Hand-over after the visit to the ring shop

The customer runs its own machine tools in three shifts and pays for its own repairs. It needs a six-axis table-top robot arm with an air gripper, to take steel rings from a magazine and load them into a machine. Shops like this could take 1,500 a year.

The arm must carry a 5 kg ring in its fingers and reach 700 mm from the waist's axis to the wrist. The machine clamps the rings outside, so we must hold them by the bore, 44 to 48 mm. Magazine and machine stand on different sides: the waist needs 280° of swing in all, and a quarter turn with the ring in one second. The hand must turn 300° either way. Rings must return to the same place within ±0.1 mm.

The pedestal's top measures 300 x 250 mm, with four M10 threads on 210 x 165 mm; the cable may leave at the rear. Other tools will follow, so the tool face is ISO 9409-1-31.5-4-M5. The customer's cabinet drives six servo motors at 200 V and has 24 V outputs. Air comes at 6 bar. The small hoist there allows 55 kg with the gripper.

Coolant splashes and oil mist are normal. Machine doors have torn cables off other robots, so nothing should hang outside that needn't. If power or air fails, neither arm nor ring may drop. Fitters grab whatever carries the air lines near the hand; it must take 150 N. They want to change a belt or motor on the spot, with hand tools.

It should be a middle-priced machine: lost hours hurt this buyer more than the purchase. We build robots with our own foundry and machine shop. There is no money for casting tools with moving slides, and no labour for scraping or fitting bearing seats by hand.

## Design

**What the ring asks of each joint**

The middle of the grip lies 206 mm ahead of the wrist centre: 80 to the tool face, then 126 of adapter, gripper and finger. With the arm stretched out, the ring hangs 753 mm from the shoulder axis and asks 49 N x 0.753 m = 37 N m. The links add about 70, so I count 107 N m at the shoulder (J2), and by the same sum 47 at the elbow (J3). The wrist's roll and bend (J4, J5) each see about 12: 10.1 from the ring, the rest from the hand.

**Splitting 700 mm of reach**

The shoulder axis stands 150 mm ahead of the waist and 350 mm up. The upper arm is 251 mm long, and the roll axis lies 75 mm above the elbow and 290 mm long to the wrist centre, which is 299.5 mm in a straight line. Together they reach 150 + 251 + 299.5 = 700.5 mm; an upper arm of 250 mm would fall 0.5 mm short. Putting the shoulder axis over the waist would make the upper arm 401 mm long. About 23.5 kg hang beyond the elbow, so J2 would need 231 N x 0.15 m = 35 N m more, or 142 N m. The drive below gives 125.

The upper arm stands on one side only. A fork would need two aligned bearings at each end and would enclose the elbow, which now turns 256° against the arm. The price is twist: the arm's middle lies 114 mm beside the forearm's plane, and 231 N x 0.114 m = 26 N m.

**Gears without play, and a way through them**

A good planetary gear with 3 arcminutes of play moves the wrist by 0.6 mm at 700 mm. That loses against ±0.1 mm, so all six joints get sealed strain-wave reducers with crossed rollers.

A motor in line with its reducer would close the middle of the joint and push the cables outside, where the doors catch them. J1 to J4 therefore have hollow reducers, with the motor beside them on a toothed belt. A pipe that turns with each output keeps the cables off the spinning input shaft.

- J1: 400 W, 150:1 in all, 105 N m rated.
- J2: 400 W, 167:1. (1.27 x 40/24 - 0.72 of drag) x 100 x 0.9 = 126 N m, rated at 125, against 107.
- J3: 300 W, 125:1, held to its reducer's 52 N m, against 47.
- J4: 150 W, 67:1, 16 N m against 12.
- J5: 100 W, 80:1, 15 N m against 12.
- J6: 100 W, 50:1, 10 N m.

**A wrist too short for its own motor**

The J6 reducer seats 38 mm ahead of the bend axis. A braked motor of 104 mm behind it would end at least 66 mm behind that axis, which is where the fork's root begins. Both wrist motors therefore lie across the forearm. J5 is driven by belt alone, J6 by belt and a pair of mitre gears in grease. Bending J5 also turns the J6 input, which the controller must subtract.

**Holding on without power**

Weight can drive strain-wave gears backward, so J2 to J6 have spring-applied brakes. Through the gearing they hold 212, 119, 32, 26 and 16 N m; J2 to J5 need 107, 47, 12 and 12. J1 is upright and has none. The gripper's valve has two coils and stays put without power, and a check valve at the base keeps the air in.

**Holding a ring from inside**

A wedge gripper gives 320 N a jaw at 6 bar. Its two pads hold 2 x 320 x 0.35 = 224 N on dry steel. A 5 kg ring at 24 m/s² needs 120 N. On oil, with friction of about 0.1, they hold only 64 N. The pads enter a bore of 39.3 mm and spread to 54.2 mm.

Hoses run straight to the gripper would wind round the hand. A rotary feed-through behind the adapter lets J6 turn ±360°, while the outer hoses follow J5 only. A steel bar of 12 x 8 mm carries them. At 150 N, the section through its second screw hole sees 150 x 115 / 80 mm³ = 216 MPa, which C45 bears: normalised, it yields at about 340 MPa.

**Castings that need no slides**

Milling the shoulder from solid would start with about 30 kg of aluminium. Castings in A356 suit the foundry and the hoist. Base, shoulder, elbow housing, forearm and wrist housing are hollow, so they are sand-cast round cores, with main walls of 6 to 9 mm. The upper arm is an open trough, which a plain two-part gravity die can draw; so are both reducer cases and the crowned covers. The flare at the arm's hub would need a slide, so it is a turned ring, bonded on.

Seats are machined. The forearm's two wrist seats are both 65 mm and bored in one pass, which saves fitting by hand. Flanges, pinion shaft and trunnion are turned from steel. Most plates and the brackets are laser-cut, gaskets die-cut from nitrile sheet.

**Cables that twist instead of bend**

Power, signals and air run up the joint axes in a loose braid, clamped at mid travel. J1 twists them 160° over about 258 mm, or 620° a metre; the 3 mm hose bears roughly 670. At J4 the hose turns in a rotary union, as 860° would be too much for it. There are three main harnesses, joined by plugs under the shoulder's lid and behind the elbow's cover, so a repair parts only the nearest pairs.

**Building and repairing it**

The hollow reducers get pulley and motor mount on the bench, motors get plate and pulley. Base, waist, shoulder and upper arm follow; the elbow goes on complete with forearm, wrist and their harness. Then come the other harnesses, the remaining covers and the gripper. Motor plates have 3 mm of slot for belt tension. The J1 and J3 stops are soft steel pins in rubber sleeves, meant to bend in a crash and be replaced. Two plugged M8 threads in the shoulder take lifting eyes.

The brakes of J2 to J5 sit on their motors, so a joint falls once its belt or motor is off. Two adjustable props come with the robot, one for the arm and one for the hand, each rated at 500 N. Without a ring, J2 asks 70 / 0.5 = 140 N of a prop half a metre from its axis. A warning to set them first is stencilled on the covers of J2 to J5. The model below and its list of pieces hold neither props nor stencil, so both must be ordered apart from it.

**Check against the brief**

- 5 kg: missed by the grip on oily rings, which holds 64 N of the 120 that full speed asks; the friction is to be tested. The arm's rated torque is enough with this gripper, but with only 10% to spare at J3; to be worked out again for a stronger one.
- Reach 700 mm: met; the links add up to 700.5 mm.
- Bores of 44 to 48 mm: met.
- Waist swing 280°: met, 320°. Hand 300° either way: met, 360°.
- Quarter turn in one second: met by estimate. It takes 0.5 s at 180°/s and about 0.15 s of ramp, with 14 kg m² against 300 N m of peak torque. To be timed.
- ±0.1 mm: to be tested, above all for the one-sided arm's twist.
- Pedestal: met; the foot is 246 x 190 mm on the given bolts. Tool face: met; four M5 and a 5 mm dowel hole on a circle of 31.5 mm, with a pilot of 40 mm.
- Cabinet and air: met; 200 V motors, 24 V brakes and valve, gripper sized at 6 bar. Whether the cabinet can also feed the encoders 5 V and read them is to be checked.
- 55 kg: met. The budget is 46.2 kg with the gripper; my estimate of 48.6 kg runs over it but still passes.
- Coolant and mist: to be tested. Covers have gaskets and the reducers are sealed.
- Nothing outside: partly missed. Two air hoses still loop from forearm to hand, and two short ones turn with the gripper.
- No drop: met for the arm, missed for the ring, which a leak or a torn hose lets fall. How long the ring stays held without air is to be tested.
- 150 N on the hose carrier: met for the bar; the cover under it is to be tested.
- Repairs on the spot: met for J2, J5 and J6, which lie behind covers. Whether the J3 and J4 motors pass the elbow's window with their plates is to be tested; if they don't, the window must grow. The brakes sit on the motors, so the arm must stand on its props before a belt comes off. Missed for J1: its belt is reached from below, so the pedestal needs an opening or the robot must come off.
- Three shifts: not shown. The life of reducers, belts and twisting cables must be worked out from the loading cycle, with its mean torques and speeds, before release.
- Price: not costed. That sum, for 1,500 a year with five cored castings each, is due before the model goes out.

Other weak spots are mine. The J4 motor clears the elbow's roof by about 2 mm, so the order limits its body to 116 mm. The supply hose has little twist in reserve. Near the ends of J2 the controller must narrow J3, or the elbow meets the shoulder's lid.

**Next steps**

None of this is in the model below yet; both hold up its release, as the buyer's answer to 2 may change the wrist.

1. Measure the pads' friction on oily rings, then choose a stronger gripper. At 0.1 it needs over 120 / (2 x 0.1) = 600 N a jaw, and springs of over 49 / 0.2 = 245 N a jaw to hold the ring without air; J3 has 5 N m and J5 3 N m left for its extra weight and length.
2. Ask the buyer for an opening in the pedestal, for the J1 belt, and whether the hose loops may stay; a hollow wrist would cost more.

design.py (build123d, millimetres) builds the pieces and their assembly, and ends with product, the parts list, where each made piece names the folder of its shop programs. Its other words: bodies: what moves as one, the first standing still; joins: how the copies of a body hold; joints: a tree, each at 0 in the pose drawn; couples: gears, screws, belts and cables; order: each copy with the way it comes from, and how far; show: about six seconds of the product at work; stands: false if it is held, hung or bolted down; mounted: what a wall, door or bench holds; part_of: the larger machine; carries: the load of its use; yearly: how many are made in a year; spec: the ratings, loads, sizes and flows of such a product; drives: what moves each axis; tools: tool points with their payload; harnesses: wires and cables with their ends, holds and runs, cut to length. Part 1 of 4:

FILE: design.py
"""Six-axis table-top robot arm, 5 kg payload and 700 mm reach, with an air gripper."""
import math
from collections import Counter, defaultdict, namedtuple

from build123d import *


# ---------------------------------------------------------------- axes
J2_AHEAD, J2_HEIGHT, ARM_LENGTH, J4_RISE, FOREARM_LENGTH, FLANGE_REACH = 150, 350, 251, 75, 290, 80
J1_POSE, J2_POSE, J3_POSE, J4_POSE = 2, 34, 26.5, 90
J1_TRAVEL, J2_TRAVEL, J4_TRAVEL, J5_TRAVEL, J6_TRAVEL = 320, 185, 380, 240, 720
# near the ends of J2 the controller narrows it further, which also keeps the elbow off the shoulder's lid.
J3_RANGE = [-251, 5]
OVERRUN = 2  # from the end of a range to its stop
J2 = (-J2_AHEAD, J2_HEIGHT)
# Steel pins in rubber sleeves: diameter, height, shank and its length. They bear the peak torque, and are renewed after a crash at speed.
# Those of J1 and J3 are unhardened, and bend before their castings yield: J1 takes 70 J in 31 degrees at 6 kN, J3 24 J in 36 degrees at 4 kN
STOPS = {"J1": (20, 38, 12, 22), "J2": (20, 26, 16, 18), "J3": (16, 15, 8, 15)}
SLEEVE_STRETCH = 0.5  # off a sleeve's bore
ZERO_PIN = 4  # for mastering: J1, J2, J3 and J5 touch off on their stops, J4 and the bare flange of J6 on a loose pin of this size

# Every link has its own frame: the robot looks along -x, and the upper arm lies on its left, at -y.
ANCHOR_DEPTH = 10.4  # how far the four anchor screws go into the pedestal
BASE = Pos(0, 0, ANCHOR_DEPTH)
SHOULDER = BASE * Rot(0, 0, J1_POSE)
ARM = SHOULDER * Pos(-J2_AHEAD, 0, J2_HEIGHT) * Rot(0, J2_POSE, 0)
ELBOW = ARM * Pos(0, 0, ARM_LENGTH) * Rot(0, -J2_POSE - J3_POSE, 0)
FOREARM = ELBOW * Pos(0, 0, J4_RISE)  # z runs along J5
WRIST = FOREARM * Pos(-FOREARM_LENGTH, 0, 0)
FRONT, REAR, LEFT, RIGHT, DOWN, UP = (-1, 0, 0), (1, 0, 0), (0, -1, 0), (0, 1, 0), (0, 0, -1), (0, 0, 1)

# ---------------------------------------------------------------- shop sizes
DRAFT, POCKET_DRAFT = 1.1, 2  # cast walls lean away from their parting
STOCK = 2  # on machined faces of castings
PRINT = 22  # how far a core stands out of its casting
LEAD_IN, EDGE_BREAK, COVER_EDGE = 0.5, 0.3, 3
PLAY = 0.04  # off a pilot's diameter
DOWEL, DOWEL_DEPTH, DOWEL_FLOAT = 5, 7, 1.5  # its hole in the piece that is put on; its travel in a slot
SMALL_BEARING_PRESS, BEARING_PRESS = 0.005, 0.02  # interference under the inner rings; the outer rings slide in H7
PIN_PRESS = 0.02  # off the reamed hole of an m6 pin that only its fit keeps in an aluminium casting
GASKET_SHEET, GASKET = 1, 0.8  # nitrile sheet as cut, and as squeezed
PITCH = {3: 0.5, 4: 0.7, 5: 0.8, 6: 1, 8: 1.25, 10: 1.5}
# Screws of the joints are class 12.9. All threads are locked and sealed with compound, and so are the faces of the gear cases and the wrist
CLEARANCE = {3: 3.4, 4: 4.5, 5: 5.5, 6: 6.6, 8: 9, 10: 11}
COUNTERBORE = {3: 6, 4: 7.5, 5: 9.5}
CAP_HEAD = {3: (5.5, 2.5), 4: (7, 3), 5: (8.5, 4), 6: (10, 5), 8: (13, 6), 10: (16, 8)}  # ISO 4762: diameter, key
FOOTED = (Align.CENTER, Align.CENTER, Align.MIN)

# kind: drill, tap (blind), tap through, ream, pocket (flat floor), bore (H7 with a lead-in); cored: diameter as cast; fine: pitch of a fine thread
Holes = namedtuple("Holes", "spots out d depth kind cored fine", defaults=["drill", 0, 0])


def thread_pitch(holes):
    return holes.fine or PITCH.get(holes.d, 0)


def ring(pcd, count, start=0, centre=(0, 0)):
    turns = [math.radians(start + 360 * k / count) for k in range(count)]
    return [(centre[0] + pcd / 2 * math.cos(t), centre[1] + pcd / 2 * math.sin(t)) for t in turns]


def both(points):
    """The points, and their mirror images across the first axis."""
    return [*points, *[(p[0], -p[1], *p[2:]) for p in reversed(points) if p[1]]]


def oblong(u0, u1, v0, v1, r):
    return [(u0 + r, v0 + r, r), (u1 - r, v0 + r, r), (u1 - r, v1 - r, r), (u0 + r, v1 - r, r)]


def swung(corners, angle, centre=(0, 0)):
    """Corners turned about the origin, and then moved to a centre."""
    cos, sin = math.cos(math.radians(angle)), math.sin(math.radians(angle))
    return [(centre[0] + u * cos - v * sin, centre[1] + u * sin + v * cos, *rest) for u, v, *rest in corners]


def at_x(x, points=((0, 0),)):
    return [(x, y, z) for y, z in points]


def at_y(y, points=((0, 0),)):
    return [(x, y, z) for x, z in points]


def at_z(z, points=((0, 0),)):
    return [(x, y, z) for x, y in points]


def outline(corners, inset=0.0):
    """The face inside a band that is laid anticlockwise round circles (u, v, r); a negative r is a hollow corner."""
    normals, arcs = [], []
    for a, b in zip(corners, corners[1:] + corners[:1]):
        normals.append(math.atan2(b[1] - a[1], b[0] - a[0]) - math.acos((a[2] - b[2]) / math.dist(a[:2], b[:2])))
    for (u, v, r), start, end in zip(corners, normals[-1:] + normals, normals):
        turn = (end - start) % math.tau - (math.tau if r < 0 else 0)
        radius = max(r - inset, 3) if r > 0 else r - inset
        back = (radius - r + inset) / math.cos(turn / 2) if radius != r - inset else 0
        u, v = u - back * math.cos(start + turn / 2), v - back * math.sin(start + turn / 2)
        arcs.append([(u + radius * math.cos(start + turn * k), v + radius * math.sin(start + turn * k)) for k in (0, 0.5, 1)])
    return Face(Wire([e for a, b in zip(arcs, arcs[1:] + arcs[:1]) for e in (Edge.make_three_point_arc(*a), Edge.make_line(a[2], b[0]))]))


def level(axis, at):
    return {"x": Plane.YZ.offset(at), "y": Plane.XZ.offset(-at), "z": Plane.XY.offset(at)}[axis]


def drafted(corners, axis, low, high, inset=0.0, edges=(0, 0), parting=0.0, draft=DRAFT):
    """A body from low to high along an axis that narrows away from the parting; edges: the radii at its two ends, negative for a chamfer."""
    heights = [low, parting, high] if low < parting < high else [low, high]
    sections = [level(axis, h) * outline(corners, inset + abs(h - parting) * math.tan(math.radians(draft))) for h in heights]
    body = Solid.make_loft([s.outer_wire() for s in sections], ruled=True)
    for height, radius in zip((low, high), edges):
        if radius:
            rim = [e for e in body.edges() if abs(tuple(e.center())["xyz".index(axis)] - height) < 0.01]
            body = body.fillet(radius, rim) if radius > 0 else body.chamfer(-radius, None, rim)
    return body


def block(x0, x1, y0, y1, z0, z1):
    return Solid.make_box(x1 - x0, y1 - y0, z1 - z0, Plane((x0, y0, z0)))


def rod(spot, way, d, length, draft=0):
    plane, tip = Plane(spot, z_dir=way), d / 2 - length * math.tan(math.radians(draft))
    return Solid.make_cone(d / 2, tip, length, plane) if draft else Solid.make_cylinder(d / 2, length, plane)


def cut_holes(table):
    """Cuts a table of holes into the part that is being built."""
    for h in table.values():
        r, over = h.d / 2, 2 * STOCK if h.kind in ("pocket", "bore") else 0
        side = [(r, over), (r, -h.depth)]
        if h.kind == "tap":
            core = r - thread_pitch(h) / 2
            side += [(core, -h.depth), (core, -h.depth - 3 * thread_pitch(h))]
        if h.kind == "bore":
            side = [(r + LEAD_IN, 0), (r, -LEAD_IN), (r, -h.depth)]
        section = Face(Wire.make_polygon([(x, 0, z) for x, z in [(0, side[0][1]), *side, (0, side[-1][1])]]))
        tool = Solid.revolve(section, 360, Axis.Z)
        add([Plane(spot, z_dir=h.out).location * tool for spot in h.spots], mode=Mode.SUBTRACT)


def dowel_slot(spot, other, out):
    """The mouth of a slot that only clocks a piece: it points at the other dowel, or the pilot, that places it."""
    return Plane(spot, Vector(other) - Vector(spot), out) * SlotCenterToCenter(DOWEL_FLOAT, DOWEL + PLAY / 2).face()


def turned(profile, table=None):
    """A turned piece from its half section (radius, z), with its holes."""
    with BuildPart() as piece:
        with BuildSketch(Plane.XZ):
            Polygon(*profile, align=None)
        revolve(axis=Axis.Z)
        cut_holes(table or {})
    return piece.part


def stepped(outside, inside=(), lead=LEAD_IN):
    """Half section of a turned piece from its steps (diameter, from, to), lowest first, with every outer corner chamfered."""
    points = [(d / 2, z) for d, z0, z1 in outside for z in (z0, z1)]
    points += [(d / 2, z) for d, z0, z1 in reversed(inside or [(0, outside[0][1], outside[-1][2])]) for z in (z1, z0)]
    profile = []
    for a, b, c in zip(points[-1:] + points, points, points[1:] + points[:1]):
        convex = (b[0] - a[0]) * (c[1] - b[1]) > (b[1] - a[1]) * (c[0] - b[0])
        if lead and convex and b[0] and min(math.dist(a, b), math.dist(b, c)) > 2.5 * lead:
            profile += [tuple(u + (v - u) * lead / math.dist(b, end) for u, v in zip(b, end)) for end in (a, c)]
        else:
            profile.append(b)
    return profile


def keyed(profile, d, starts, table=None):
    """A turned shaft with a closed keyseat on its +x side, from each start upward."""
    key = KEY[d]
    with BuildPart() as shaft:
        add(turned(profile, table))
        with BuildSketch(level("x", d / 2 - key.seat)):
            with Locations(*[(0, start + key.length / 2) for start in starts]):
                SlotOverall(key.length, key.width, rotation=90)
        extrude(amount=key.width, mode=Mode.SUBTRACT)
    return shaft.part


def flat_piece(corners, thickness, screws, inset=0.0, windows=(), edge=0, table=None):
    """A cover, plate or gasket that lies on z = 0, with clearance holes for M4."""
    with BuildPart() as plate:
        with BuildSketch():
            add(outline(corners, inset))
            for window in windows:
                add(window, mode=Mode.SUBTRACT)
        extrude(amount=thickness)
        if edge:
            fillet(plate.faces().sort_by(Axis.Z)[-1].outer_wire().edges(), edge)
        if screws:
            with Locations(*at_z(thickness, screws)):
                Hole(CLEARANCE[4] / 2)
        cut_holes(table or {})
    return plate.part


# ---------------------------------------------------------------- drives
# Hollow strain wave units: catalogue gear sets, in housings that their maker builds to order.
# The flange seats on z = 0, the output looks up and the input down.
Hollow = namedtuple("Hollow", "size ratio torque od flange pcd screw body top depth face bore shaft out_d out_pcd out_count out_screw in_d in_pcd in_screw mount grams")
REDUCER = {
    "J1": Hollow(32, 100, 137, 144, 19, 132, 5, 115, 120, 26.5, 34, 36, 44, 90, 72, 12, 5, 54, 45, 4, "Main", (3200, 950, 400)),
    "J2": Hollow(32, 100, 137, 130, 12, 121, 4, 112, 112, 39.5, 21, 36, 44, 90, 72, 12, 5, 54, 45, 4, "Main", (2880, 560, 400)),
    "J3": Hollow(20, 100, 52, 90, 8, 82, 3, 73, 73, 25.5, 19, 21, 26, 62, 46, 8, 5, 34, 27.5, 3, "J3", (900, 276, 120)),
    "J4": Hollow(17, 50, 16, 82, 7, 74, 3, 64, 64, 28.5, 20, 19, 24, 54, 40, 8, 4, 32, 25.5, 3, "J4", (680, 200, 120)),
}
FLANGE_SCREWS, INPUT_SCREWS = 12, 6
INPUT_END, OUTPUT_PROUD, PILOT = 7, 4, 3  # how far input and output stand out of the housing; depth of a pilot recess
PILLAR_FLATS, PILLAR_STUD, PILLAR_THREAD = 7, 8, 8.5

# Each motor's aluminium plate lies on a ring on its reducer's back, with a mouth for the belt. They lead its heat to the casting at about 1 W/K.
Mount = namedtuple("Mount", "pcd wall mouth front screw")
MOUNT = {"Main": Mount(90, 12, 64, 55, 4), "J3": Mount(63, 9, 52.5, 75, 3), "J4": Mount(54, 9, 43.5, 75, 3)}
MOUNT_HEIGHT, MOUNT_FLOOR, MOUNT_REAR, MOUNT_SCREWS = 29, 5, 135, (0, 105, 180, 255)  # front, MOUNT_REAR: angles of the plate's screws
MOTOR_PLATE, SLOT = 8, 3  # thickness; travel for tensioning the belt
SLOT_WASHER = (4.3, 9, 0.8)  # ISO 7089, bridges each slot of the aluminium plates

# Housed cup units of the wrist: steps (diameter, from, to) along the axis, the output looking up.
Cup = namedtuple("Cup", "kind size ratio torque housing pcd count start screw out_d face out_spots centre centre_depth shoulder tail grams")
J5_BORE = 65  # the reducer's body, round a circular spline of 60, and the bearing opposite: one pass bores both cheeks
J5_FLANGE = [(*corner, 5) for corner in ring(67, 8, 22.5)]  # eight flats keep the flange inside the cheek
CUP = {
    "J5": Cup("short cup", 17, 80, 15, [(78, -6, 0), (J5_BORE - PLAY, 0, 18), (49.5, 18, 23)], 71, 8, 22.5, 3, 38, 26, ring(23, 6), 10, 10, -6.5, -22, (430, 105, 60)),
    "J6": Cup("cup", 17, 50, 16, [(48 - PLAY, -13, 0), (79, 0, 9), (60, 9, 30)], 70, 6, 0, 4, 40, 33, ring(29, 4)[1:], 14, 4, -12, -30, (470, 150, 60)),
}
WRIST_SHAFT, WRIST_SHOULDER, J6_ZERO_RADIUS = 8, 10, 25.5

# Parallel keys to DIN 6885 A, by shaft: seat and way are their depths in shaft and hub. A set screw bears on each.
# The 8 mm shafts take the next larger key, as servo motors do.
Key = namedtuple("Key", "width length seat way")
KEY = {14: Key(5, 18, 3, 2.3), 8: Key(3, 12, 1.8, 1.4)}
MOTOR_KEY, KEY_LAND = 10.5, 1  # where a key starts: from a motor's face, and from a hub's back
KEEPER, KEEPER_MOTORS = (5.3, 20, 2), ("J2", "J3")  # end washer of the large braked motors' shafts

# AC servo motors. The face lies on z = 0, the shaft looks up and the sockets along +x.
# Every axis that weight can turn has a spring-applied brake between stator and encoder, which holds the motor's rated torque.
Frame = namedtuple("Frame", "side flange pilot pcd screw shaft reach encoder brake_grams")
FRAME_60, FRAME_40 = Frame(60, 7, 50, 70, 5, 14, 30, 24, 520), Frame(40, 6, 30, 46, 4, 8, 25, 20, 170)
Motor = namedtuple("Motor", "frame watts torque amps stator brake grams")
MOTOR = {
    "J1": Motor(FRAME_60, 400, 1.27, 2.6, 72, 0, 1250),
    "J2": Motor(FRAME_60, 400, 1.27, 2.6, 72, 32, 1250),
    "J3": Motor(FRAME_60, 300, 0.95, 2, 61, 32, 1050),
    "J4": Motor(FRAME_40, 150, 0.48, 1.4, 74, 22, 600),
    "Wrist": Motor(FRAME_40, 100, 0.32, 0.9, 62, 22, 480),
}
SOCKET_HEIGHT = 7

# Toothed belts and their small pulleys.
Toothing = namedtuple("Toothing", "pitch width back land groove depth hub flange face")
HTD5, HTD3 = Toothing(5, 9, 1.1, 0.57, 3.2, 2.05, 7.5, 1.2, 11), Toothing(3, 6, 0.8, 0.38, 1.9, 1.3, 6, 1, 7.4)
Belt = namedtuple("Belt", "toothing teeth driven driver")
BELT = {"J1": Belt(HTD5, 66, 36, 24), "J2": Belt(HTD5, 64, 40, 24), "J3": Belt(HTD5, 64, 30, 24), "J4": Belt(HTD5, 49, 24, 18), "Wrist": Belt(HTD3, 90, 24, 24)}
Pulley = namedtuple("Pulley", "toothing teeth bore hub flanged grams")
PULLEY = {
    "Motor pulley": Pulley(HTD5, 24, 14, 26, True, 45),
    "Roll motor pulley": Pulley(HTD5, 18, 8, 19, True, 25),
    "Wrist pulley": Pulley(HTD3, 24, 8, 19, True, 14),
    "Wrist driven pulley": Pulley(HTD3, 24, 8, 19, False, 11),
}
PULLEY_SHOULDER, TOOTH_CREST, SET_SCREW = 1.5, 0.5, 4
PIPE = {"J1": 32, "J2": 32, "J3": 19, "J4": 17}  # diameters of the cable pipes
PIPE_PRESS = {"J1": 0.07, "J2": 0.07, "J3": 0.05, "J4": 0.05}  # twice the scatter of pipe and bore
PIPE_WALL, PIPE_STEP, PIPE_LEAD, PIPE_END = 1.5, 1, 0.3, 6  # both ends stand free by PIPE_END, for a grommet


def pitch_radius(toothing, teeth):
    return teeth * toothing.pitch / math.tau


def centres(belt):
    """The distance between the pulleys at which the belt is tight."""
    r1, r2 = pitch_radius(belt.toothing, belt.driven), pitch_radius(belt.toothing, belt.driver)
    free = belt.teeth * belt.toothing.pitch - math.pi * (r1 + r2)
    return (free + math.sqrt(free**2 - 8 * (r1 - r2) ** 2)) / 4


def plate_spots(mount):
    """The four screws of a motor plate, anticlockwise from the rear."""
    return [ring(mount.pcd, 1, angle)[0] for angle in (-MOUNT_REAR, -mount.front, mount.front, MOUNT_REAR)]


def mount_spots(mount):
    return [ring(mount.pcd, 1, angle)[0] for angle in MOUNT_SCREWS]


def earth_point(point, out):
    """A bare spot face with a thread for an earth lug."""
    return {"earth seat": Holes([tuple(Vector(point) + Vector(out) * STOCK)], out, 14, STOCK, "pocket"), "earth": Holes([point], out, 4, 9, "tap")}


def flange_spots(joint, start=0, centre=(0, 0)):
    return ring(REDUCER[joint].pcd, FLANGE_SCREWS, start + 15, centre)


def cup_spots(joint, centre=(0, 0)):
    return ring(CUP[joint].pcd, CUP[joint].count, CUP[joint].start, centre)


def output_spots(joint, centre=(0, 0)):
    return ring(REDUCER[joint].out_pcd, REDUCER[joint].out_count, 0, centre)


# ---------------------------------------------------------------- base
BASE_HEIGHT, BASE_RADIUS, BASE_REAR, BASE_WALL, BASE_ROOF = 180, 73, 153, 9, 16
FOOT_FRONT, FOOT_REAR, FOOT_HALF, FOOT_TOP, PAD_HEIGHT = -84, 162, 95, 19, 10
PAD_GAP, PAD_INNER = (-55, 120), 70
ANCHORS, ANCHOR_SEAT, ANCHOR_WASHER = both([(-68, 82.5), (142, 82.5)]), 18, (10.5, 18, 1.6)
BASE_SIDE = [(-95, 16, 5), (151, 16, 5), (144, 143, 12), (118, 171, 12), (-95, 178, 5)]
BASE_PLAN = [(0, 0, BASE_RADIUS), (165, -68, 5), (165, 68, 5)]
BASE_RIB = [(-74, 0.5, 5), (-73, -34, 5), (-45, -40, 5), (-45, 40, 5), (-73, 34, 5)]
BELT_TUNNEL = [(45, 150, 5), (108, 150, 6), (108, 168, 6), (78, 168, 6), (45, 163, 5)]
STOP_POST, POST_TOP, POST_HALF, POST_FLARE = (98, 0), 202, 12, 12  # the flanks lean out by POST_FLARE degrees, and the foot bears 800 N m
FLOOR_WINDOW = [(0, 0, 54), (124, -44, 10), (124, 44, 10)]
FLOOR_SCREWS = both([(-61.5, 0), (-10, 60.5), (60, 61.5), (141.5, 35)])
FLOOR_PLATE, CONNECTOR_PLATE = 3, 5
REAR_WINDOW = oblong(-50, 50, 34, 136, 8)
REAR_PLATE = oblong(-65, 65, 24, 145, 6)
REAR_SCREWS = [(y, z) for y in (-57, 57) for z in (38, 105, 135)]
CONNECTOR_AT, BATTERY_AT, AIR_INLET_AT, EARTH_AT = (0, 78), (-8, 125), (-42, 44), (10, 48)  # on the connector plate
CONNECTOR_SCREWS, CONNECTOR_WINDOW = both([(-51.5, 16), (51.5, 16)]), oblong(-42.5, 42.5, -17.5, 17.5, 3)  # heavy-duty housing, size 16B
BASE_EARTH, BASE_EARTH_BOSS = (134, 42, 50), oblong(116, 136, 42, 58, 4)
DATUM_HOLES = both([(127.5, 82.5)])  # for the dowels of the pedestal and of the mastering fixture
BATTERY_SCREWS = [(-36, 0), (36, 0)]
BOARD_AT, BOARD_SIZE, BOARD_SCREWS, BOARD_PILLAR = (2, 12), (64, 46, 1.6), both([(-27, 18), (27, 18)]), 8
BASE_HOLES = {
    "pilot": Holes(at_z(BASE_HEIGHT), UP, 122, PILOT + 1, "bore", 112),
    "throat": Holes(at_z(BASE_HEIGHT), UP, 117, BASE_ROOF + 3, "pocket", 112),
    "reducer": Holes(at_z(BASE_HEIGHT, flange_spots("J1")), UP, 5, 10.5, "tap"),
    "post top": Holes(at_z(POST_TOP + STOCK, [STOP_POST]), UP, 35, STOCK, "pocket"),
    "post": Holes(at_z(POST_TOP, [STOP_POST]), UP, STOPS["J1"][2] - PIN_PRESS, STOPS["J1"][3] + 0.5, "ream"),
    "anchor seats": Holes(at_z(FOOT_TOP + STOCK, ANCHORS), UP, 18.5, FOOT_TOP + STOCK - ANCHOR_SEAT, "pocket"),
    "anchors": Holes(at_z(0, ANCHORS), DOWN, CLEARANCE[10], FOOT_TOP),
    "floor": Holes(at_z(PAD_HEIGHT, FLOOR_SCREWS), DOWN, 4, 7.5, "tap"),
    "rear": Holes(at_x(BASE_REAR, REAR_SCREWS), REAR, 4, BASE_WALL + 2, "tap through"),
    "datum": Holes(at_z(0, DATUM_HOLES), DOWN, 6, 10, "ream"),
    **earth_point(BASE_EARTH, REAR),
}
FLOOR_PLATE_HOLES = {"board": Holes(at_z(FLOOR_PLATE, [(BOARD_AT[0] + x, BOARD_AT[1] + y) for x, y in BOARD_SCREWS]), UP, 3, FLOOR_PLATE, "tap through")}
CONNECTOR_PLATE_HOLES = {
    name: Holes(at_z(CONNECTOR_PLATE, [(at[0] + u, at[1] + v) for u, v in spots]), UP, d, CONNECTOR_PLATE, "tap through")
    for name, at, spots, d in (("connector", CONNECTOR_AT, CONNECTOR_SCREWS, 4), ("battery", BATTERY_AT, BATTERY_SCREWS, 4), ("earth", EARTH_AT, [(0, 0)], 4), ("air", AIR_INLET_AT, [(0, 0)], 5))
}


def stop_post():
    low, top, (x, _) = BASE_HEIGHT - 10, POST_TOP + STOCK, STOP_POST
    foot = POST_HALF + (top - low) * math.tan(math.radians(POST_FLARE))
    with BuildPart() as post:
        with BuildSketch(level("x", x)):
            Polygon((-foot, low), (foot, low), (POST_HALF, top), (-POST_HALF, top), align=None)
        extrude(amount=2 * POST_HALF, both=True)
        add(drafted(oblong(x - POST_HALF, x + POST_HALF, low + 0.1, top - 0.1, 4), "y", -foot, foot), mode=Mode.INTERSECT)
        flanks = post.faces().sort_by(Axis.Y)
        fillet(flanks[0].edges() + flanks[-1].edges(), 2.5)
    return post.part


def base_blank():
    """The casting's outside, parted at y = 0."""
    with BuildPart() as blank:
        extrude(outline(BASE_PLAN), BASE_HEIGHT + 10)
        extrude(outline(BASE_RIB), BASE_HEIGHT + 10)
        add(drafted(BASE_SIDE, "y", -80, 80), mode=Mode.INTERSECT)
        add(drafted(oblong(FOOT_FRONT, FOOT_REAR, PAD_HEIGHT - 3.5, FOOT_TOP + 3, 5), "y", -FOOT_HALF, FOOT_HALF))
        fillet(blank.edges(Select.NEW), 2)
        for x0, x1 in ((FOOT_FRONT + 0.5, PAD_GAP[0] + 4), (PAD_GAP[1] - 4, FOOT_REAR - 0.5)):
            add(drafted(oblong(x0, x1, -4, FOOT_TOP - 2, 5), "y", -FOOT_HALF, FOOT_HALF))
        add(stop_post())
        fillet(blank.edges(Select.NEW), 3)
    return blank.part


def base_core():
    inner = BASE_RADIUS - BASE_WALL
    with BuildPart() as core:
        extrude(outline([(0, 0, inner), (160, 5 - inner, 5), (160, inner - 5, 5)]), BASE_HEIGHT)
        add(drafted([(-80, 27, 5), (139, 27, 5), (138, 140, 6), (119, BASE_HEIGHT - BASE_ROOF - 6, 6), (-80, BASE_HEIGHT - BASE_ROOF - 6, 6)], "y", -70, 70), mode=Mode.INTERSECT)
        add(drafted(BELT_TUNNEL, "y", -30, 30, edges=(3, 3)))
        add(rod((0, 0, BASE_HEIGHT - 30), UP, BASE_HOLES["throat"].cored, 60) & drafted(oblong(-70, 70, 100, BASE_HEIGHT + PRINT, 5), "y", -70, 70))
        add(drafted(FLOOR_WINDOW, "z", -40, 30, draft=0) & drafted(oblong(-70, 133, -PRINT, 40, 5), "y", -70, 70))
        add(drafted(REAR_WINDOW, "x", 130, 190, draft=0) & drafted(oblong(120, BASE_REAR + PRINT, 35, 135, 5), "y", -70, 70))
        add(drafted(BASE_EARTH_BOSS, "y", 34, inner + 2, edges=(2, 0), parting=inner + 2), mode=Mode.SUBTRACT)
    return core.part


def make_base():
    with BuildPart() as base:
        add(base_blank())
        add(base_core(), mode=Mode.SUBTRACT)
        add(block(-100, 80, -100, 100, BASE_HEIGHT, 200), mode=Mode.SUBTRACT)  # seat of the waist ring
        add(block(BASE_REAR, 170, -100, 100, FOOT_TOP + 4, 200), mode=Mode.SUBTRACT)  # seat of the connector plate
        add(block(-100, 170, -100, 100, -10, 0), mode=Mode.SUBTRACT)  # the foot stands on four pads
        add(block(*PAD_GAP, -100, 100, -10, PAD_HEIGHT), mode=Mode.SUBTRACT)
        add(block(-100, 170, -PAD_INNER, PAD_INNER, -10, PAD_HEIGHT), mode=Mode.SUBTRACT)
        cut_holes(BASE_HOLES)
    return base.part


def make_floor_plate():
    return flat_piece(FLOOR_WINDOW, FLOOR_PLATE, FLOOR_SCREWS, -14, table=FLOOR_PLATE_HOLES)


def make_floor_gasket():
    return flat_piece(FLOOR_WINDOW, GASKET_SHEET, FLOOR_SCREWS, -14, [outline(FLOOR_WINDOW)])


def make_connector_plate():
    windows = [Pos(*CONNECTOR_AT) * outline(CONNECTOR_WINDOW), Pos(*BATTERY_AT) * outline(oblong(-10, 10, -7, 7, 3))]
    return flat_piece(REAR_PLATE, CONNECTOR_PLATE, REAR_SCREWS, windows=windows, table=CONNECTOR_PLATE_HOLES)


def make_connector_gasket():
    return flat_piece(REAR_PLATE, GASKET_SHEET, REAR_SCREWS, windows=[outline(REAR_WINDOW)])


# ---------------------------------------------------------------- waist
WAIST_RING, SHOULDER_FLOOR, WAIST_SPIGOT = 22, 246, 84
J1_SEAT = BASE_HEIGHT + WAIST_RING
WAIST_WEB = SHOULDER_FLOOR - J1_SEAT - REDUCER["J1"].face
WAIST_TOP = WAIST_WEB + 4
WAIST_SCREWS = ring(105, 12, 15)
WAIST_RING_STEPS = [(BASE_HOLES["pilot"].d - 4 * PLAY, -PILOT, 0), (REDUCER["J1"].od, 0, WAIST_RING)], [(REDUCER["J1"].body, -PILOT, WAIST_RING)]
WAIST_RING_HOLES = {"screws": Holes(at_z(WAIST_RING, flange_spots("J1")), UP, CLEARANCE[5], WAIST_RING)}
WAIST_FLANGE_STEPS = [(120, -PILOT, WAIST_WEB), (WAIST_SPIGOT - PLAY, WAIST_WEB, WAIST_TOP)], [(REDUCER["J1"].out_d, -PILOT, 0), (PIPE["J1"] - PIPE_STEP, 0, WAIST_TOP)]
WAIST_FLANGE_HOLES = {
    "output": Holes(at_z(0, output_spots("J1")), DOWN, CLEARANCE[5], WAIST_TOP),
    "shoulder": Holes(at_z(-PILOT, WAIST_SCREWS), DOWN, CLEARANCE[5], PILOT + WAIST_WEB),
    "heads": Holes(at_z(-PILOT, WAIST_SCREWS), DOWN, COUNTERBORE[5], 6, "pocket"),
}


def make_waist_ring():
    return turned(stepped(*WAIST_RING_STEPS), WAIST_RING_HOLES)


def make_waist_flange():
    return turned(stepped(*WAIST_FLANGE_STEPS), WAIST_FLANGE_HOLES)


# ---------------------------------------------------------------- shoulder
SHOULDER_LEFT, SHOULDER_RIGHT, SHOULDER_TOP, SHOULDER_WALL, SEAT_WALL = -76, 100, 402, 7, 12
J2_SEAT, J2_SEAT_WALL, J2_MOTOR_ANGLE = -42, 16, -30
SHOULDER_SIDE = [(*J2, 68), (-95, 263, 20), (61, 263, 20), (84, 290, 20), (93, 395, 11), (-90, 426, -20)]
SHOULDER_ROOM = [(*J2, 61), (-98, 270, 12), (66, 270, 12), (84, 291, 13), (89, 385, 8), (-88, 423, -30)]
ARM_RECESS = [(-260, 210, 8), (-138, 210, 8), (-122, 272, -8), (-88, 288, 8), (-88, 460, 8), (-260, 460, 8)]  # its nose stops J2 forward
J2_BUTTRESS = [(-88, 361.5, 8), (-88.8, 390.8, -3), (-83, 402.4, 3)]  # its top points at the axis, and stops J2 backward
SHOULDER_EARTH, SHOULDER_EARTH_BOSS = (60, -46, 378), oblong(52, 68, 362, 380, 4)
LIFTING_EYES, LIFTING_SEAT = [(-93, -15), (-93, 35)], 404  # plugged threads for two M8 eyebolts, near the centre of mass
J1_DOG = [(-106, 228, 4), (-84, 228, 4), (-74, 248, 4), (-120, 262, 4)]
NOSE_STEP, NOSE_DEPTH = oblong(-150, -90, 230, 292, 4), 3  # the nose under the J2 hub stands back from the side
LID_WINDOW = oblong(-58, 82, -56, 78, 10)
LID, LID_THICKNESS = oblong(-76, 100, -73, 96, 12), 6
LID_SCREWS = [(x, y) for x in (-66, 14, 89) for y in (-63, 85)]
MOTOR_WINDOW = [(*J2, 52), (-88, 301, 37), (-38, 292, 28), (-30, 360, 20)]
MOTOR_RIM = [MOTOR_WINDOW[0], (-188, 318, 13), *MOTOR_WINDOW[1:]]  # the cover stands proud of the barrel at its lower front
MOTOR_DOME, DOME_HEIGHT, COVER_FLANGE, COVER_WALL = [(-83, 312, 49), (-42, 296, 33)], 72, 7, 4
MOTOR_COVER_SCREWS = [(-209, 350), (-165, 407), (-85, 398), (-8, 376), (-3, 290), (-60, 256.5), (-125, 267), (-186, 303)]
SHOULDER_HOLES = {
    "waist seat": Holes(at_z(SHOULDER_FLOOR - 3), DOWN, 123, 3, "pocket", 79),
    "pilot": Holes(at_z(SHOULDER_FLOOR), DOWN, WAIST_SPIGOT, SEAT_WALL + 2, "bore", 79),
    "waist": Holes(at_z(SHOULDER_FLOOR, WAIST_SCREWS), DOWN, 5, SEAT_WALL + 2, "tap through"),
    "seat": Holes(at_y(J2_SEAT - STOCK, [J2]), LEFT, 136, STOCK, "pocket", 107),
    "bore": Holes(at_y(J2_SEAT, [J2]), LEFT, REDUCER["J2"].body, J2_SEAT_WALL + 1, "bore", 107),
    "reducer": Holes(at_y(J2_SEAT, flange_spots("J2", J2_MOTOR_ANGLE, J2)), LEFT, 4, 11.2, "tap"),
    "eye seats": Holes(at_z(LIFTING_SEAT + 5, LIFTING_EYES), UP, 21, 5, "pocket"),
    "eyes": Holes(at_z(LIFTING_SEAT, LIFTING_EYES), UP, 8, 12, "tap through"),
    **earth_point(SHOULDER_EARTH, UP),
    "lid": Holes(at_z(SHOULDER_TOP, LID_SCREWS), UP, 4, 14, "tap through"),
    "cover": Holes(at_y(SHOULDER_RIGHT, MOTOR_COVER_SCREWS), RIGHT, 4, 7.5, "tap"),
}


def shoulder_blank():
    """The casting's outside, parted at y = 0."""
    with BuildPart() as blank:
        add(drafted(SHOULDER_SIDE, "y", SHOULDER_LEFT, SHOULDER_RIGHT + STOCK, edges=(7, 0)))
        add(drafted(J1_DOG, "y", -14, 14, edges=(2, 2)))
        fillet(blank.edges(Select.NEW), 4)
        add(drafted(NOSE_STEP, "y", -90, SHOULDER_LEFT + NOSE_DEPTH, parting=SHOULDER_LEFT + NOSE_DEPTH, draft=-POCKET_DRAFT, edges=(0, 2)), mode=Mode.SUBTRACT)
        recess = [*ARM_RECESS[:4], *J2_BUTTRESS, *ARM_RECESS[4:]]
        add(drafted(recess, "y", -90, J2_SEAT - STOCK, parting=J2_SEAT - STOCK, draft=-POCKET_DRAFT, edges=(0, 2)), mode=Mode.SUBTRACT)
    return blank.part


def shoulder_core():
    with BuildPart() as core:
        add(drafted(SHOULDER_ROOM, "y", SHOULDER_LEFT + SHOULDER_WALL, SHOULDER_RIGHT - 11, edges=(4, 4)))
        add(drafted(ARM_RECESS, "y", -90, J2_SEAT + J2_SEAT_WALL, -6, parting=J2_SEAT, draft=-DRAFT, edges=(0, 4)), mode=Mode.SUBTRACT)
        add(drafted(SHOULDER_EARTH_BOSS, "y", SHOULDER_LEFT, -38, edges=(0, 2), parting=SHOULDER_LEFT), mode=Mode.SUBTRACT)
        add(drafted(MOTOR_WINDOW, "y", 80, SHOULDER_RIGHT + PRINT, parting=SHOULDER_RIGHT))
        add(rod((-J2_AHEAD, -22, J2_HEIGHT), LEFT, SHOULDER_HOLES["bore"].cored + 1, 23 + PRINT, DRAFT))
        add(rod((0, 0, 270), DOWN, SHOULDER_HOLES["pilot"].cored, 60) & drafted(oblong(-60, 60, SHOULDER_FLOOR - PRINT, 300, 5), "y", -60, 60))
        add(drafted(LID_WINDOW, "z", 380, 440, draft=0) & drafted(oblong(-57.5, 81.5, 360, SHOULDER_TOP + PRINT, 5), "y", -90, 90))
    return core.part


def make_shoulder():
    with BuildPart() as shoulder:
        add(shoulder_blank())
        add(shoulder_core(), mode=Mode.SUBTRACT)
        add(block(-78, 110, -90, 110, SHOULDER_TOP, 420), mode=Mode.SUBTRACT)
        add(block(-230, 110, SHOULDER_RIGHT, 110, 230, 430), mode=Mode.SUBTRACT)
        cut_holes(SHOULDER_HOLES)
    return shoulder.part


def make_shoulder_lid():
    return flat_piece(LID, LID_THICKNESS, LID_SCREWS, edge=COVER_EDGE)


def make_lid_gasket():
    return flat_piece(LID, GASKET_SHEET, LID_SCREWS, windows=[outline(LID_WINDOW)])


def make_motor_gasket():
    return flat_piece(MOTOR_WINDOW, GASKET_SHEET, MOTOR_COVER_SCREWS, -14.5, [outline(MOTOR_WINDOW)])


MOTOR_COVER_HOLES = {
    "screws": Holes(at_y(0, MOTOR_COVER_SCREWS), LEFT, CLEARANCE[4], COVER_FLANGE),
    "seats": Holes(at_y(COVER_FLANGE, MOTOR_COVER_SCREWS), RIGHT, 8.5, 1, "pocket"),
}


def motor_cover_blank():
    with BuildPart() as blank:
        add(drafted(MOTOR_RIM, "y", -STOCK, COVER_FLANGE, -15, (0, 3), -STOCK, 3))
        add(drafted(MOTOR_DOME, "y", 0, DOME_HEIGHT, edges=(0, 9), draft=POCKET_DRAFT))
        fillet(blank.faces().filter_by(Plane.XZ).sort_by(Axis.Y)[1].inner_wires()[0].edges(), 2.5)
        add(drafted(MOTOR_DOME, "y", -5, DOME_HEIGHT - COVER_WALL, COVER_WALL, (0, 5), draft=POCKET_DRAFT), mode=Mode.SUBTRACT)
    return blank.part


def make_motor_cover():
    with BuildPart() as cover:
        add(motor_cover_blank())
        split(bisect_by=Plane.ZX)
        cut_holes(MOTOR_COVER_HOLES)
    return cover.part


# ---------------------------------------------------------------- upper arm
ARM_SIDE = [(0, 0, 62), (0, ARM_LENGTH, 51)]
ARM_INNER, ARM_OUTER, ARM_PARTING, ARM_WALL, ARM_FLOOR, ARM_COVER = -90, -138, -133, 8, 7, 2.5
J3_SEAT, J3_MOTOR_ANGLE = -64, -8
J2_FACE, J3_FACE = J2_SEAT - REDUCER["J2"].face, J3_SEAT - REDUCER["J3"].face
J2_WEB, J3_WEB = 10, 12
J3_ON_ARM = (0, ARM_LENGTH)
ARM_SCREWS = [(x, z) for z, x in both([(ARM_LENGTH + 39, 0), (ARM_LENGTH + 2, 38.5), (172, 42), (88, 46), (2, 50), (-43, 26)])]
ARM_CLIPS, ARM_EARTH, ARM_CLIP_SEAT = [(13.5, 110), (13.5, 146)], (-22, 196), -118
J2_BUMPERS, J2_BUMPER_BOSS = ring(160, 1, 80) + ring(160, 1, 123.5), (28, -117)
J2_BUMPER_GRIP = ARM_INNER - 2 - STOPS["J2"][3] - J2_BUMPER_BOSS[1]
J2_BUMPER_THREAD = Holes(at_z(-STOPS["J2"][3]), DOWN, 5, 12)  # a screw draws each shank into its bore
J3_BUMPER = (-61, 29)  # on the elbow
J3_BUMPER_ANGLE = math.degrees(math.atan2(*J3_BUMPER[::-1])) + J2_POSE + J3_POSE
J3_BUMPER_LEAD = OVERRUN + math.degrees(math.asin(STOPS["J3"][0] / 2 / math.hypot(*J3_BUMPER)))
J3_STOP = [  # two radial ribs
    swung(oblong(33, 73, -14, 0, 4), J3_BUMPER_ANGLE + J3_RANGE[0] - J3_BUMPER_LEAD, J3_ON_ARM),
    swung(oblong(33, 73, 0, 14, 4), J3_BUMPER_ANGLE + J3_RANGE[1] + J3_BUMPER_LEAD, J3_ON_ARM),
]
# The hub flares over the screws of the J2 reducer and leaves only a bright band of its flange in view.
# The die can't draw the flare, so it is a ring that is bonded on
HUB_SPIGOT, SKIRT, SKIRT_WALL, SKIRT_GAP, GLUE_GAP = (116, 9), 133, 1.5, 0.8, 0.1  # spigot: diameter, length
SKIRT_REACH = J2_SEAT - REDUCER["J2"].flange - SKIRT_GAP - J2_FACE - PILOT  # z = 0 lies on the hub's end
SKIRT_STEPS = (
    [(120, -HUB_SPIGOT[1], 1 - HUB_SPIGOT[1]), (SKIRT, 0, SKIRT_REACH)],
    [(HUB_SPIGOT[0] + GLUE_GAP, -HUB_SPIGOT[1], 1), (SKIRT - 2 * SKIRT_WALL, 1, SKIRT_REACH)],
)
ARM_HOLES = {
    "J2 pilot": Holes(at_y(J2_FACE + PILOT), RIGHT, REDUCER["J2"].out_d, PILOT, "bore"),
    "J3 pilot": Holes(at_y(J3_FACE + PILOT, [J3_ON_ARM]), RIGHT, REDUCER["J3"].out_d, PILOT, "bore"),
    "J2 pipe": Holes(at_y(J2_FACE), RIGHT, PIPE["J2"] - PIPE_STEP, J2_WEB + 1, "bore"),
    "J3 pipe": Holes(at_y(J3_FACE, [J3_ON_ARM]), RIGHT, PIPE["J3"] - PIPE_STEP, J3_WEB + 1, "bore"),
    "J2 seat": Holes(at_y(J2_FACE - J2_WEB - STOCK), LEFT, 82, STOCK, "pocket"),
    "J3 seat": Holes(at_y(J3_FACE - J3_WEB - STOCK, [J3_ON_ARM]), LEFT, 57, STOCK, "pocket"),
    "J2 screws": Holes(at_y(J2_FACE, output_spots("J2")), RIGHT, CLEARANCE[5], J2_WEB),
    "J3 screws": Holes(at_y(J3_FACE, output_spots("J3", J3_ON_ARM)), RIGHT, CLEARANCE[5], J3_WEB),
    "bumper seats": Holes(at_y(ARM_INNER, J2_BUMPERS), RIGHT, STOPS["J2"][0] + 1, 1, "pocket"),
    **{f"bumper {k}": Holes([at], RIGHT, STOPS["J2"][2], STOPS["J2"][3] + 1, "bore") for k, at in enumerate(at_y(ARM_INNER - 1, J2_BUMPERS), 1)},
    "bumper heads": Holes(at_y(J2_BUMPER_BOSS[1], J2_BUMPERS), LEFT, COUNTERBORE[5], 1, "pocket"),
    "bumper screws": Holes(at_y(J2_BUMPER_BOSS[1] + 1, J2_BUMPERS), LEFT, CLEARANCE[5], J2_BUMPER_GRIP),
    "clip seats": Holes(at_y(ARM_CLIP_SEAT - STOCK, [*ARM_CLIPS, ARM_EARTH]), LEFT, 18, STOCK, "pocket"),
    "clips": Holes(at_y(ARM_CLIP_SEAT, ARM_CLIPS), LEFT, 4, 9, "tap"),
    "earth": Holes(at_y(ARM_CLIP_SEAT, [ARM_EARTH]), LEFT, 4, 9, "tap"),
    "cover": Holes(at_y(ARM_OUTER, ARM_SCREWS), LEFT, 4, 9, "tap"),
}

def upper_arm_blank():
    """The casting, an open trough that needs no core."""
    floor, rim = ARM_INNER - ARM_FLOOR, ARM_OUTER - STOCK
    with BuildPart() as blank:
        add(drafted(ARM_SIDE, "y", rim, ARM_INNER, edges=(5, 5), parting=ARM_PARTING))
        add(rod((0, floor - 3, 0), RIGHT, 121, J2_FACE + PILOT + STOCK - floor + 3, DRAFT))
        fillet(blank.edges(Select.NEW), 3)
        add(rod((0, floor, ARM_LENGTH), RIGHT, 80, J3_FACE + PILOT + STOCK - floor, 5))
        fillet(blank.edges(Select.NEW), 3)
        add([drafted(rib, "y", floor, ARM_INNER + 8, edges=(0, 2), parting=ARM_INNER - 8, draft=POCKET_DRAFT) for rib in J3_STOP])
        add(drafted(ARM_SIDE, "y", rim - 1, floor, ARM_WALL, (0, 4), rim - 1, 1.5), mode=Mode.SUBTRACT)
        well = rod((0, floor - 1, 0), RIGHT, 96, J2_FACE - J2_WEB - STOCK - floor + 1, POCKET_DRAFT)
        add(well.fillet(5, well.edges().sort_by(Axis.Y)[-1:]), mode=Mode.SUBTRACT)
        for joint, face, z in (("J2", J2_FACE, 0), ("J3", J3_FACE, ARM_LENGTH)):  # the pilot recesses, as cast
            add(rod((0, face + STOCK, z), RIGHT, REDUCER[joint].out_d - 5, 10, -5), mode=Mode.SUBTRACT)
        add([rod(spot, LEFT, 15, floor + 1 - rim, 1.5) for spot in at_y(floor + 1, ARM_SCREWS)])
        add([rod(spot, LEFT, 14, floor + 1 - ARM_CLIP_SEAT + STOCK, 3) for spot in at_y(floor + 1, [*ARM_CLIPS, ARM_EARTH])])
        add([rod(spot, LEFT, J2_BUMPER_BOSS[0], floor + 1 - J2_BUMPER_BOSS[1], 3) for spot in at_y(floor + 1, J2_BUMPERS)])
        add(drafted([(*J2_BUMPERS[1], 13), (*ARM_SCREWS[-3], 9)], "y", J2_BUMPER_BOSS[1], floor + 1, parting=floor + 1, draft=3))  # joins two bosses
        add([rod(spot, RIGHT, 15, 24, -1.5) for spot in at_y(floor + 1, ARM_SCREWS) if spot[2] < 10])
    return blank.part


def make_upper_arm():
    with BuildPart() as arm:
        add(upper_arm_blank())
        add(block(-70, 70, -150, ARM_OUTER, -70, 310), mode=Mode.SUBTRACT)
        add(block(-70, 70, J2_FACE + PILOT, 0, -70, 70), mode=Mode.SUBTRACT)
        add(block(-70, 70, J3_FACE + PILOT, 0, 180, 310), mode=Mode.SUBTRACT)
        with BuildSketch(level("y", J2_FACE + PILOT)):
            Circle(SKIRT / 2)
            Circle(HUB_SPIGOT[0] / 2, mode=Mode.SUBTRACT)
        extrude(amount=HUB_SPIGOT[1], mode=Mode.SUBTRACT)
        cut_holes(ARM_HOLES)
    return arm.part


def make_hub_skirt():
    return turned(stepped(*SKIRT_STEPS, lead=EDGE_BREAK))


def make_arm_cover():
    return flat_piece(ARM_SIDE, ARM_COVER, ARM_SCREWS, 5)


def make_arm_gasket():
    return flat_piece(ARM_SIDE, GASKET_SHEET, ARM_SCREWS, 5, [outline(ARM_SIDE, 19)])


# ---------------------------------------------------------------- elbow
ELBOW_FRONT, ELBOW_LEFT, ELBOW_RIGHT, ELBOW_WALL, ELBOW_RIM = -48, -58, 116, 6, 11
GEAR_CASE_FACE, ROLL_CASE_FACE, J4_SEAT = -77, -68, -56
J4_ON_ELBOW = (0, J4_RISE)
J4_MOTOR_ANGLE = -4  # the motor lies a little below the axis, so that its tail clears the sloping roof
FOREARM_HALF, FOREARM_CROWN = 78, 9
COVER_TOP = FOREARM_HALF + GASKET + FOREARM_CROWN
ELBOW_LOW = [(0, 0, 53), (-16, -47, 12), (75, -48, 20), (112, -42, 26), (129, -18, 24), (124, 14, 22), (98, 36, 20), (-16, 47, 12)]
ELBOW_HIGH = [(-60, 50, 24), (119, 30, 24), (117, 76, 24), (64, 100, 24), (-60, 100, 24)]
SIDE_WINDOW = [(0, 0, 43.5), (72, -36, 14), (114, -38, 14), (122, -8, 12), (112, 22, 14)]
GEAR_CASE_SCREWS = [(-18, 50), (47, 48), (104, 46), (136, 22), (141, -32), (108, -59), (50, -55), (-18, -50)]
GEAR_CASE_DOWELS = [(22, 50), (143, -8)]
GEAR_CASE_PLUGS = [(62, 31), (124, -19)]  # sight holes for the dry belt; the reducers are sealed and greased for life
GEAR_CASE_POCKET = [(62, -36, 10), (120, -38, 10), (125, -12, 10), (116, 26, 10), (62, 31, 10)]
FRONT_WINDOW = [(*J4_ON_ELBOW, 36), (85, J4_RISE - 22, 9), (66, J4_RISE, 32)]
ROLL_CASE = [(-45, 36, 8), (106, 36, 8), (102, 109, 12), (-31, 113, 8), (-45, 99, 8)]
ROLL_CASE_SCREWS = [(y, J4_RISE + z) for y, z in both([(-45, 22), (38, 39), (103, 32)])]
ROLL_CASE_NOTCHES = [(y, J4_RISE + z) for y, z in both([(-52, 25), (38, 46.5), (108, 38)])]  # the heads lie in notches of the rim
ROLL_CASE_DOWELS = [(70, J4_RISE + 39), (-32, J4_RISE - 37)]
ROLL_CASE_POCKET = oblong(48, 97, J4_RISE - 31, J4_RISE + 31, 10)
ELBOW_WINDOW = [(-2, -14, 22), (104, -24, 24), (100, 66, 20), (58, 82, 20), (-6, 82, 20)]
ELBOW_COVER_SCREWS = [(-20, -38), (50, -48), (128, -44), (132, 18), (114, 89), (40, 109), (-26, 101), (-32, 22)]
ELBOW_CROWN, ELBOW_COVER_GRIP = 15, 5
ELBOW_COVER_HOLES = {
    "screws": Holes(at_y(0, ELBOW_COVER_SCREWS), LEFT, CLEARANCE[4], ELBOW_COVER_GRIP),
    "seats": Holes(at_y(ELBOW_CROWN, ELBOW_COVER_SCREWS), RIGHT, 14, ELBOW_CROWN - ELBOW_COVER_GRIP, "pocket"),
}
EQUIPMENT_HOLES = [(-26, -8), (-26, 72), (-26, 88), (50, -8)]
ELBOW_TOP, ELBOW_FACET = 124, 20
# A seam with two notches runs aslant over the rear corner, which is cast in one with the housing
ELBOW_SEAM, ELBOW_SEAM_STEP, ELBOW_NOTCHES = Plane((20, 104, 0), z_dir=(2, 2.5, 0)), 0.7, [(36, 106), (82, 62)]
ELBOW_EARTH = (-15, 45)  # on an ear in the window
ELBOW_HOLES = {
    "gear case": Holes(at_y(ELBOW_LEFT, GEAR_CASE_SCREWS), LEFT, 5, 9, "tap"),
    "gear case dowels": Holes(at_y(ELBOW_LEFT, GEAR_CASE_DOWELS), LEFT, 5, 6, "ream"),
    "roll case": Holes(at_x(ELBOW_FRONT, ROLL_CASE_SCREWS), FRONT, 5, 9, "tap"),
    "roll case dowels": Holes(at_x(ELBOW_FRONT, ROLL_CASE_DOWELS), FRONT, 5, 6, "ream"),
    "cover": Holes(at_y(ELBOW_RIGHT, ELBOW_COVER_SCREWS), RIGHT, 4, 12, "tap through"),
    "earth": Holes(at_y(ELBOW_RIGHT, [ELBOW_EARTH]), RIGHT, 4, 9, "tap through"),
    "equipment": Holes(at_z(ELBOW_TOP, EQUIPMENT_HOLES), UP, 5, 9, "tap through"),
    "notches": Holes(at_z(ELBOW_TOP, ELBOW_NOTCHES), UP, 18, 5.5, "pocket"),
}
GEAR_CASE_HOLES = {
    "seat": Holes(at_y(GEAR_CASE_FACE), LEFT, REDUCER["J3"].od + 1, J3_SEAT - GEAR_CASE_FACE, "pocket", 67),
    "bore": Holes(at_y(J3_SEAT), LEFT, REDUCER["J3"].body, ELBOW_LEFT - J3_SEAT + 0.5, "bore", 67),
    "reducer": Holes(at_y(J3_SEAT, flange_spots("J3", J3_MOTOR_ANGLE)), LEFT, 3, ELBOW_LEFT - J3_SEAT, "tap through"),
    "screws": Holes(at_y(GEAR_CASE_FACE, GEAR_CASE_SCREWS), LEFT, CLEARANCE[5], ELBOW_LEFT - GEAR_CASE_FACE),
    "heads": Holes(at_y(GEAR_CASE_FACE, GEAR_CASE_SCREWS), LEFT, COUNTERBORE[5], 6.5, "pocket"),
    "plug seats": Holes(at_y(GEAR_CASE_FACE, GEAR_CASE_PLUGS), LEFT, 14, 2, "pocket"),
    "plugs": Holes(at_y(GEAR_CASE_FACE + 2, GEAR_CASE_PLUGS), LEFT, 8, 7, "tap through"),
    "bumper seat": Holes(at_y(GEAR_CASE_FACE, [J3_BUMPER]), LEFT, 24, 4, "pocket"),
    "bumper": Holes(at_y(GEAR_CASE_FACE + 4, [J3_BUMPER]), LEFT, STOPS["J3"][2] - PIN_PRESS, STOPS["J3"][3] + 1, "ream"),
    "dowels": Holes(at_y(ELBOW_LEFT, GEAR_CASE_DOWELS[:1]), RIGHT, DOWEL, DOWEL_DEPTH, "ream"),
}
GEAR_CASE_SLOT = dowel_slot(*at_y(ELBOW_LEFT, GEAR_CASE_DOWELS[::-1]), RIGHT)
ROLL_CASE_SLOT = dowel_slot(*at_x(ELBOW_FRONT, ROLL_CASE_DOWELS), REAR)
ROLL_CASE_HOLES = {
    "seat": Holes(at_x(ROLL_CASE_FACE, [J4_ON_ELBOW]), FRONT, REDUCER["J4"].od + 1, J4_SEAT - ROLL_CASE_FACE, "pocket", 58),
    "bore": Holes(at_x(J4_SEAT, [J4_ON_ELBOW]), FRONT, REDUCER["J4"].body, ELBOW_FRONT - J4_SEAT + 0.5, "bore", 58),
    "reducer": Holes(at_x(J4_SEAT, flange_spots("J4", J4_MOTOR_ANGLE, J4_ON_ELBOW)), FRONT, 3, ELBOW_FRONT - J4_SEAT, "tap through"),
    "screws": Holes(at_x(ROLL_CASE_FACE, ROLL_CASE_SCREWS), FRONT, CLEARANCE[5], ELBOW_FRONT - ROLL_CASE_FACE),
    "heads": Holes(at_x(ROLL_CASE_FACE, ROLL_CASE_NOTCHES), FRONT, 25, 7.5, "pocket"),
    "dowels": Holes(at_x(ELBOW_FRONT, ROLL_CASE_DOWELS[1:]), REAR, DOWEL, DOWEL_DEPTH, "ream"),
    "zero pin": Holes(at_x(ROLL_CASE_FACE, [(COVER_TOP + ZERO_PIN / 2, J4_RISE + 37)]), FRONT, ZERO_PIN, 8, "ream"),  # the forearm's cover meets the pin
}


def behind(x):
    """All that lies behind x, with draft from y = 0."""
    return drafted(oblong(x, 200, -100, 200, 8), "y", -100, 160)


def elbow_blank():
    """The casting's outside, parted at y = 0."""
    with BuildPart() as blank:
        add(drafted(ELBOW_HIGH, "y", ELBOW_LEFT + 3, ELBOW_RIGHT + STOCK, edges=(-ELBOW_FACET, 7)))
        split(bisect_by=ELBOW_SEAM, keep=Keep.BOTTOM)
        add(drafted(ELBOW_HIGH, "y", 0, ELBOW_RIGHT + STOCK, ELBOW_SEAM_STEP, (0, 7)))
        add(behind(ELBOW_FRONT - 4), mode=Mode.INTERSECT)
        add(drafted(oblong(ELBOW_FRONT - 3.5, 0, 24, 60, 6), "y", ELBOW_LEFT + 2, ELBOW_RIGHT - 1))
        add(drafted(ELBOW_LOW, "y", ELBOW_LEFT - STOCK, ELBOW_RIGHT + STOCK, edges=(0, 5)))
    return blank.part


def elbow_core():
    left, right = ELBOW_LEFT + ELBOW_RIM + 2, ELBOW_RIGHT - 9
    with BuildPart() as core:
        add(drafted(ELBOW_HIGH, "y", left - 3, right, ELBOW_WALL, (5 - ELBOW_FACET, 4)) & behind(ELBOW_FRONT + ELBOW_RIM + 2))
        add(block(-60, 160, -60, left, 0, 58), mode=Mode.SUBTRACT)
        add(drafted(ELBOW_LOW, "y", left, right, ELBOW_WALL, (2.5, 2.5)))
        add(drafted(SIDE_WINDOW, "y", ELBOW_LEFT - PRINT, left + 6, parting=left + 6))
        add(drafted(ELBOW_WINDOW, "y", right - 6, ELBOW_RIGHT + PRINT, parting=right - 6))
        add(drafted([(*ELBOW_EARTH, 7), (-30, ELBOW_EARTH[1], 13)], "y", right, ELBOW_RIGHT + PRINT + 1, parting=right, draft=-DRAFT), mode=Mode.SUBTRACT)
        add(drafted(FRONT_WINDOW, "x", -90, -25, draft=0) & behind(ELBOW_FRONT - PRINT))
    return core.part


def make_elbow_housing():
    with BuildPart() as elbow:
        add(elbow_blank())
        add(elbow_core(), mode=Mode.SUBTRACT)
        add(block(-70, 160, -70, ELBOW_LEFT, -80, 130), mode=Mode.SUBTRACT)
        add(block(-70, 160, ELBOW_RIGHT, 130, -80, 130), mode=Mode.SUBTRACT)
        add(block(-70, ELBOW_FRONT, -70, 130, 23, 130), mode=Mode.SUBTRACT)
        cut_holes(ELBOW_HOLES)
    return elbow.part


def gear_case_blank():
    rim = ELBOW_LEFT + STOCK
    with BuildPart() as blank:
        add(drafted(ELBOW_LOW, "y", GEAR_CASE_FACE, rim, 0.5, (3, 0), rim, POCKET_DRAFT))
        add(drafted([(*J3_BUMPER, 10), (-36, 20, 16)], "y", GEAR_CASE_FACE + 2, rim, 0, (2, 0), rim, POCKET_DRAFT))
        fillet(blank.edges(Select.NEW).filter_by(lambda edge: edge.bounding_box().size.Y > 10), 6)
        add(drafted(GEAR_CASE_POCKET, "y", GEAR_CASE_FACE + 8, rim + 1, 0, (3, 0), rim + 1, 3), mode=Mode.SUBTRACT)
        add(rod((0, GEAR_CASE_FACE, 0), RIGHT, 87, J3_SEAT - STOCK - GEAR_CASE_FACE, 3), mode=Mode.SUBTRACT)
        add(rod((0, GEAR_CASE_FACE, 0), RIGHT, 70, 25, 3), mode=Mode.SUBTRACT)
    return blank.part


def make_gear_case():
    with BuildPart() as case:
        add(gear_case_blank())
        split(bisect_by=level("y", ELBOW_LEFT))
        cut_holes(GEAR_CASE_HOLES)
        extrude(GEAR_CASE_SLOT, DOWEL_DEPTH, LEFT, mode=Mode.SUBTRACT)
    return case.part


def roll_case_blank():
    rim = ELBOW_FRONT + STOCK
    with BuildPart() as blank:
        add(drafted(ROLL_CASE, "x", ROLL_CASE_FACE, rim, -1, (3, 0), rim, POCKET_DRAFT))
        add(drafted(ROLL_CASE_POCKET, "x", ROLL_CASE_FACE + 8, rim + 1, 0, (3, 0), rim + 1, 3), mode=Mode.SUBTRACT)
        add(rod((ROLL_CASE_FACE, *J4_ON_ELBOW), REAR, 79, J4_SEAT - STOCK - ROLL_CASE_FACE, 3), mode=Mode.SUBTRACT)
        add(rod((ROLL_CASE_FACE, *J4_ON_ELBOW), REAR, 61, 25, 3), mode=Mode.SUBTRACT)
    return blank.part


def make_roll_case():
    with BuildPart() as case:
        add(roll_case_blank())
        split(bisect_by=level("x", ELBOW_FRONT), keep=Keep.BOTTOM)
        cut_holes(ROLL_CASE_HOLES)
        extrude(ROLL_CASE_SLOT, DOWEL_DEPTH, FRONT, mode=Mode.SUBTRACT)
    return case.part


def elbow_cover_blank():
    with BuildPart() as blank:
        add(drafted(ELBOW_WINDOW, "y", -STOCK, ELBOW_CROWN, -15, (0, 8), -STOCK, 22))
        add(drafted(ELBOW_WINDOW, "y", -5, ELBOW_CROWN - COVER_WALL, -1, (0, 5), -5, 28), mode=Mode.SUBTRACT)
    return blank.part


def make_elbow_cover():
    with BuildPart() as cover:
        add(elbow_cover_blank())
        split(bisect_by=Plane.ZX)
        cut_holes(ELBOW_COVER_HOLES)
    return cover.part


def make_elbow_gasket():
    return flat_piece(ELBOW_WINDOW, GASKET_SHEET, ELBOW_COVER_SCREWS, -14, [outline(ELBOW_WINDOW)])


# ---------------------------------------------------------------- forearm
FOREARM_REAR, FORK_ROOT, FORK_GAP, CHEEK_FLOOR, FOREARM_WALL = -72, -224, 42, 50, 6
CHEEK = [(-224, 18, 40), (-274, 83.5, -40), (-298, 9, 36)]  # flare, waist and round end
FOREARM_PLAN = both([(FOREARM_REAR - 10, 48, 10), *CHEEK])
FOREARM_SIDE = both([(FOREARM_REAR - 4, 44, 10), (-104, FOREARM_HALF + STOCK - 10, 10), (-360, FOREARM_HALF + STOCK - 10, 10)])
FOREARM_COVER = both([(-111, 44, 14), *CHEEK])
FOREARM_COVER_INSET, FOREARM_COVER_LEAN, FOREARM_COVER_ROUND = 1.5, 10, 8
FOREARM_COVER_RIM, FOREARM_COVER_WALL, FOREARM_COVER_PAD, FOREARM_COVER_GRIP = 8, 5, 7, 4.5
FOREARM_SCREWS = both([(-114, 50), (-183, 50), (-241, 46.5), (-319, 29)])
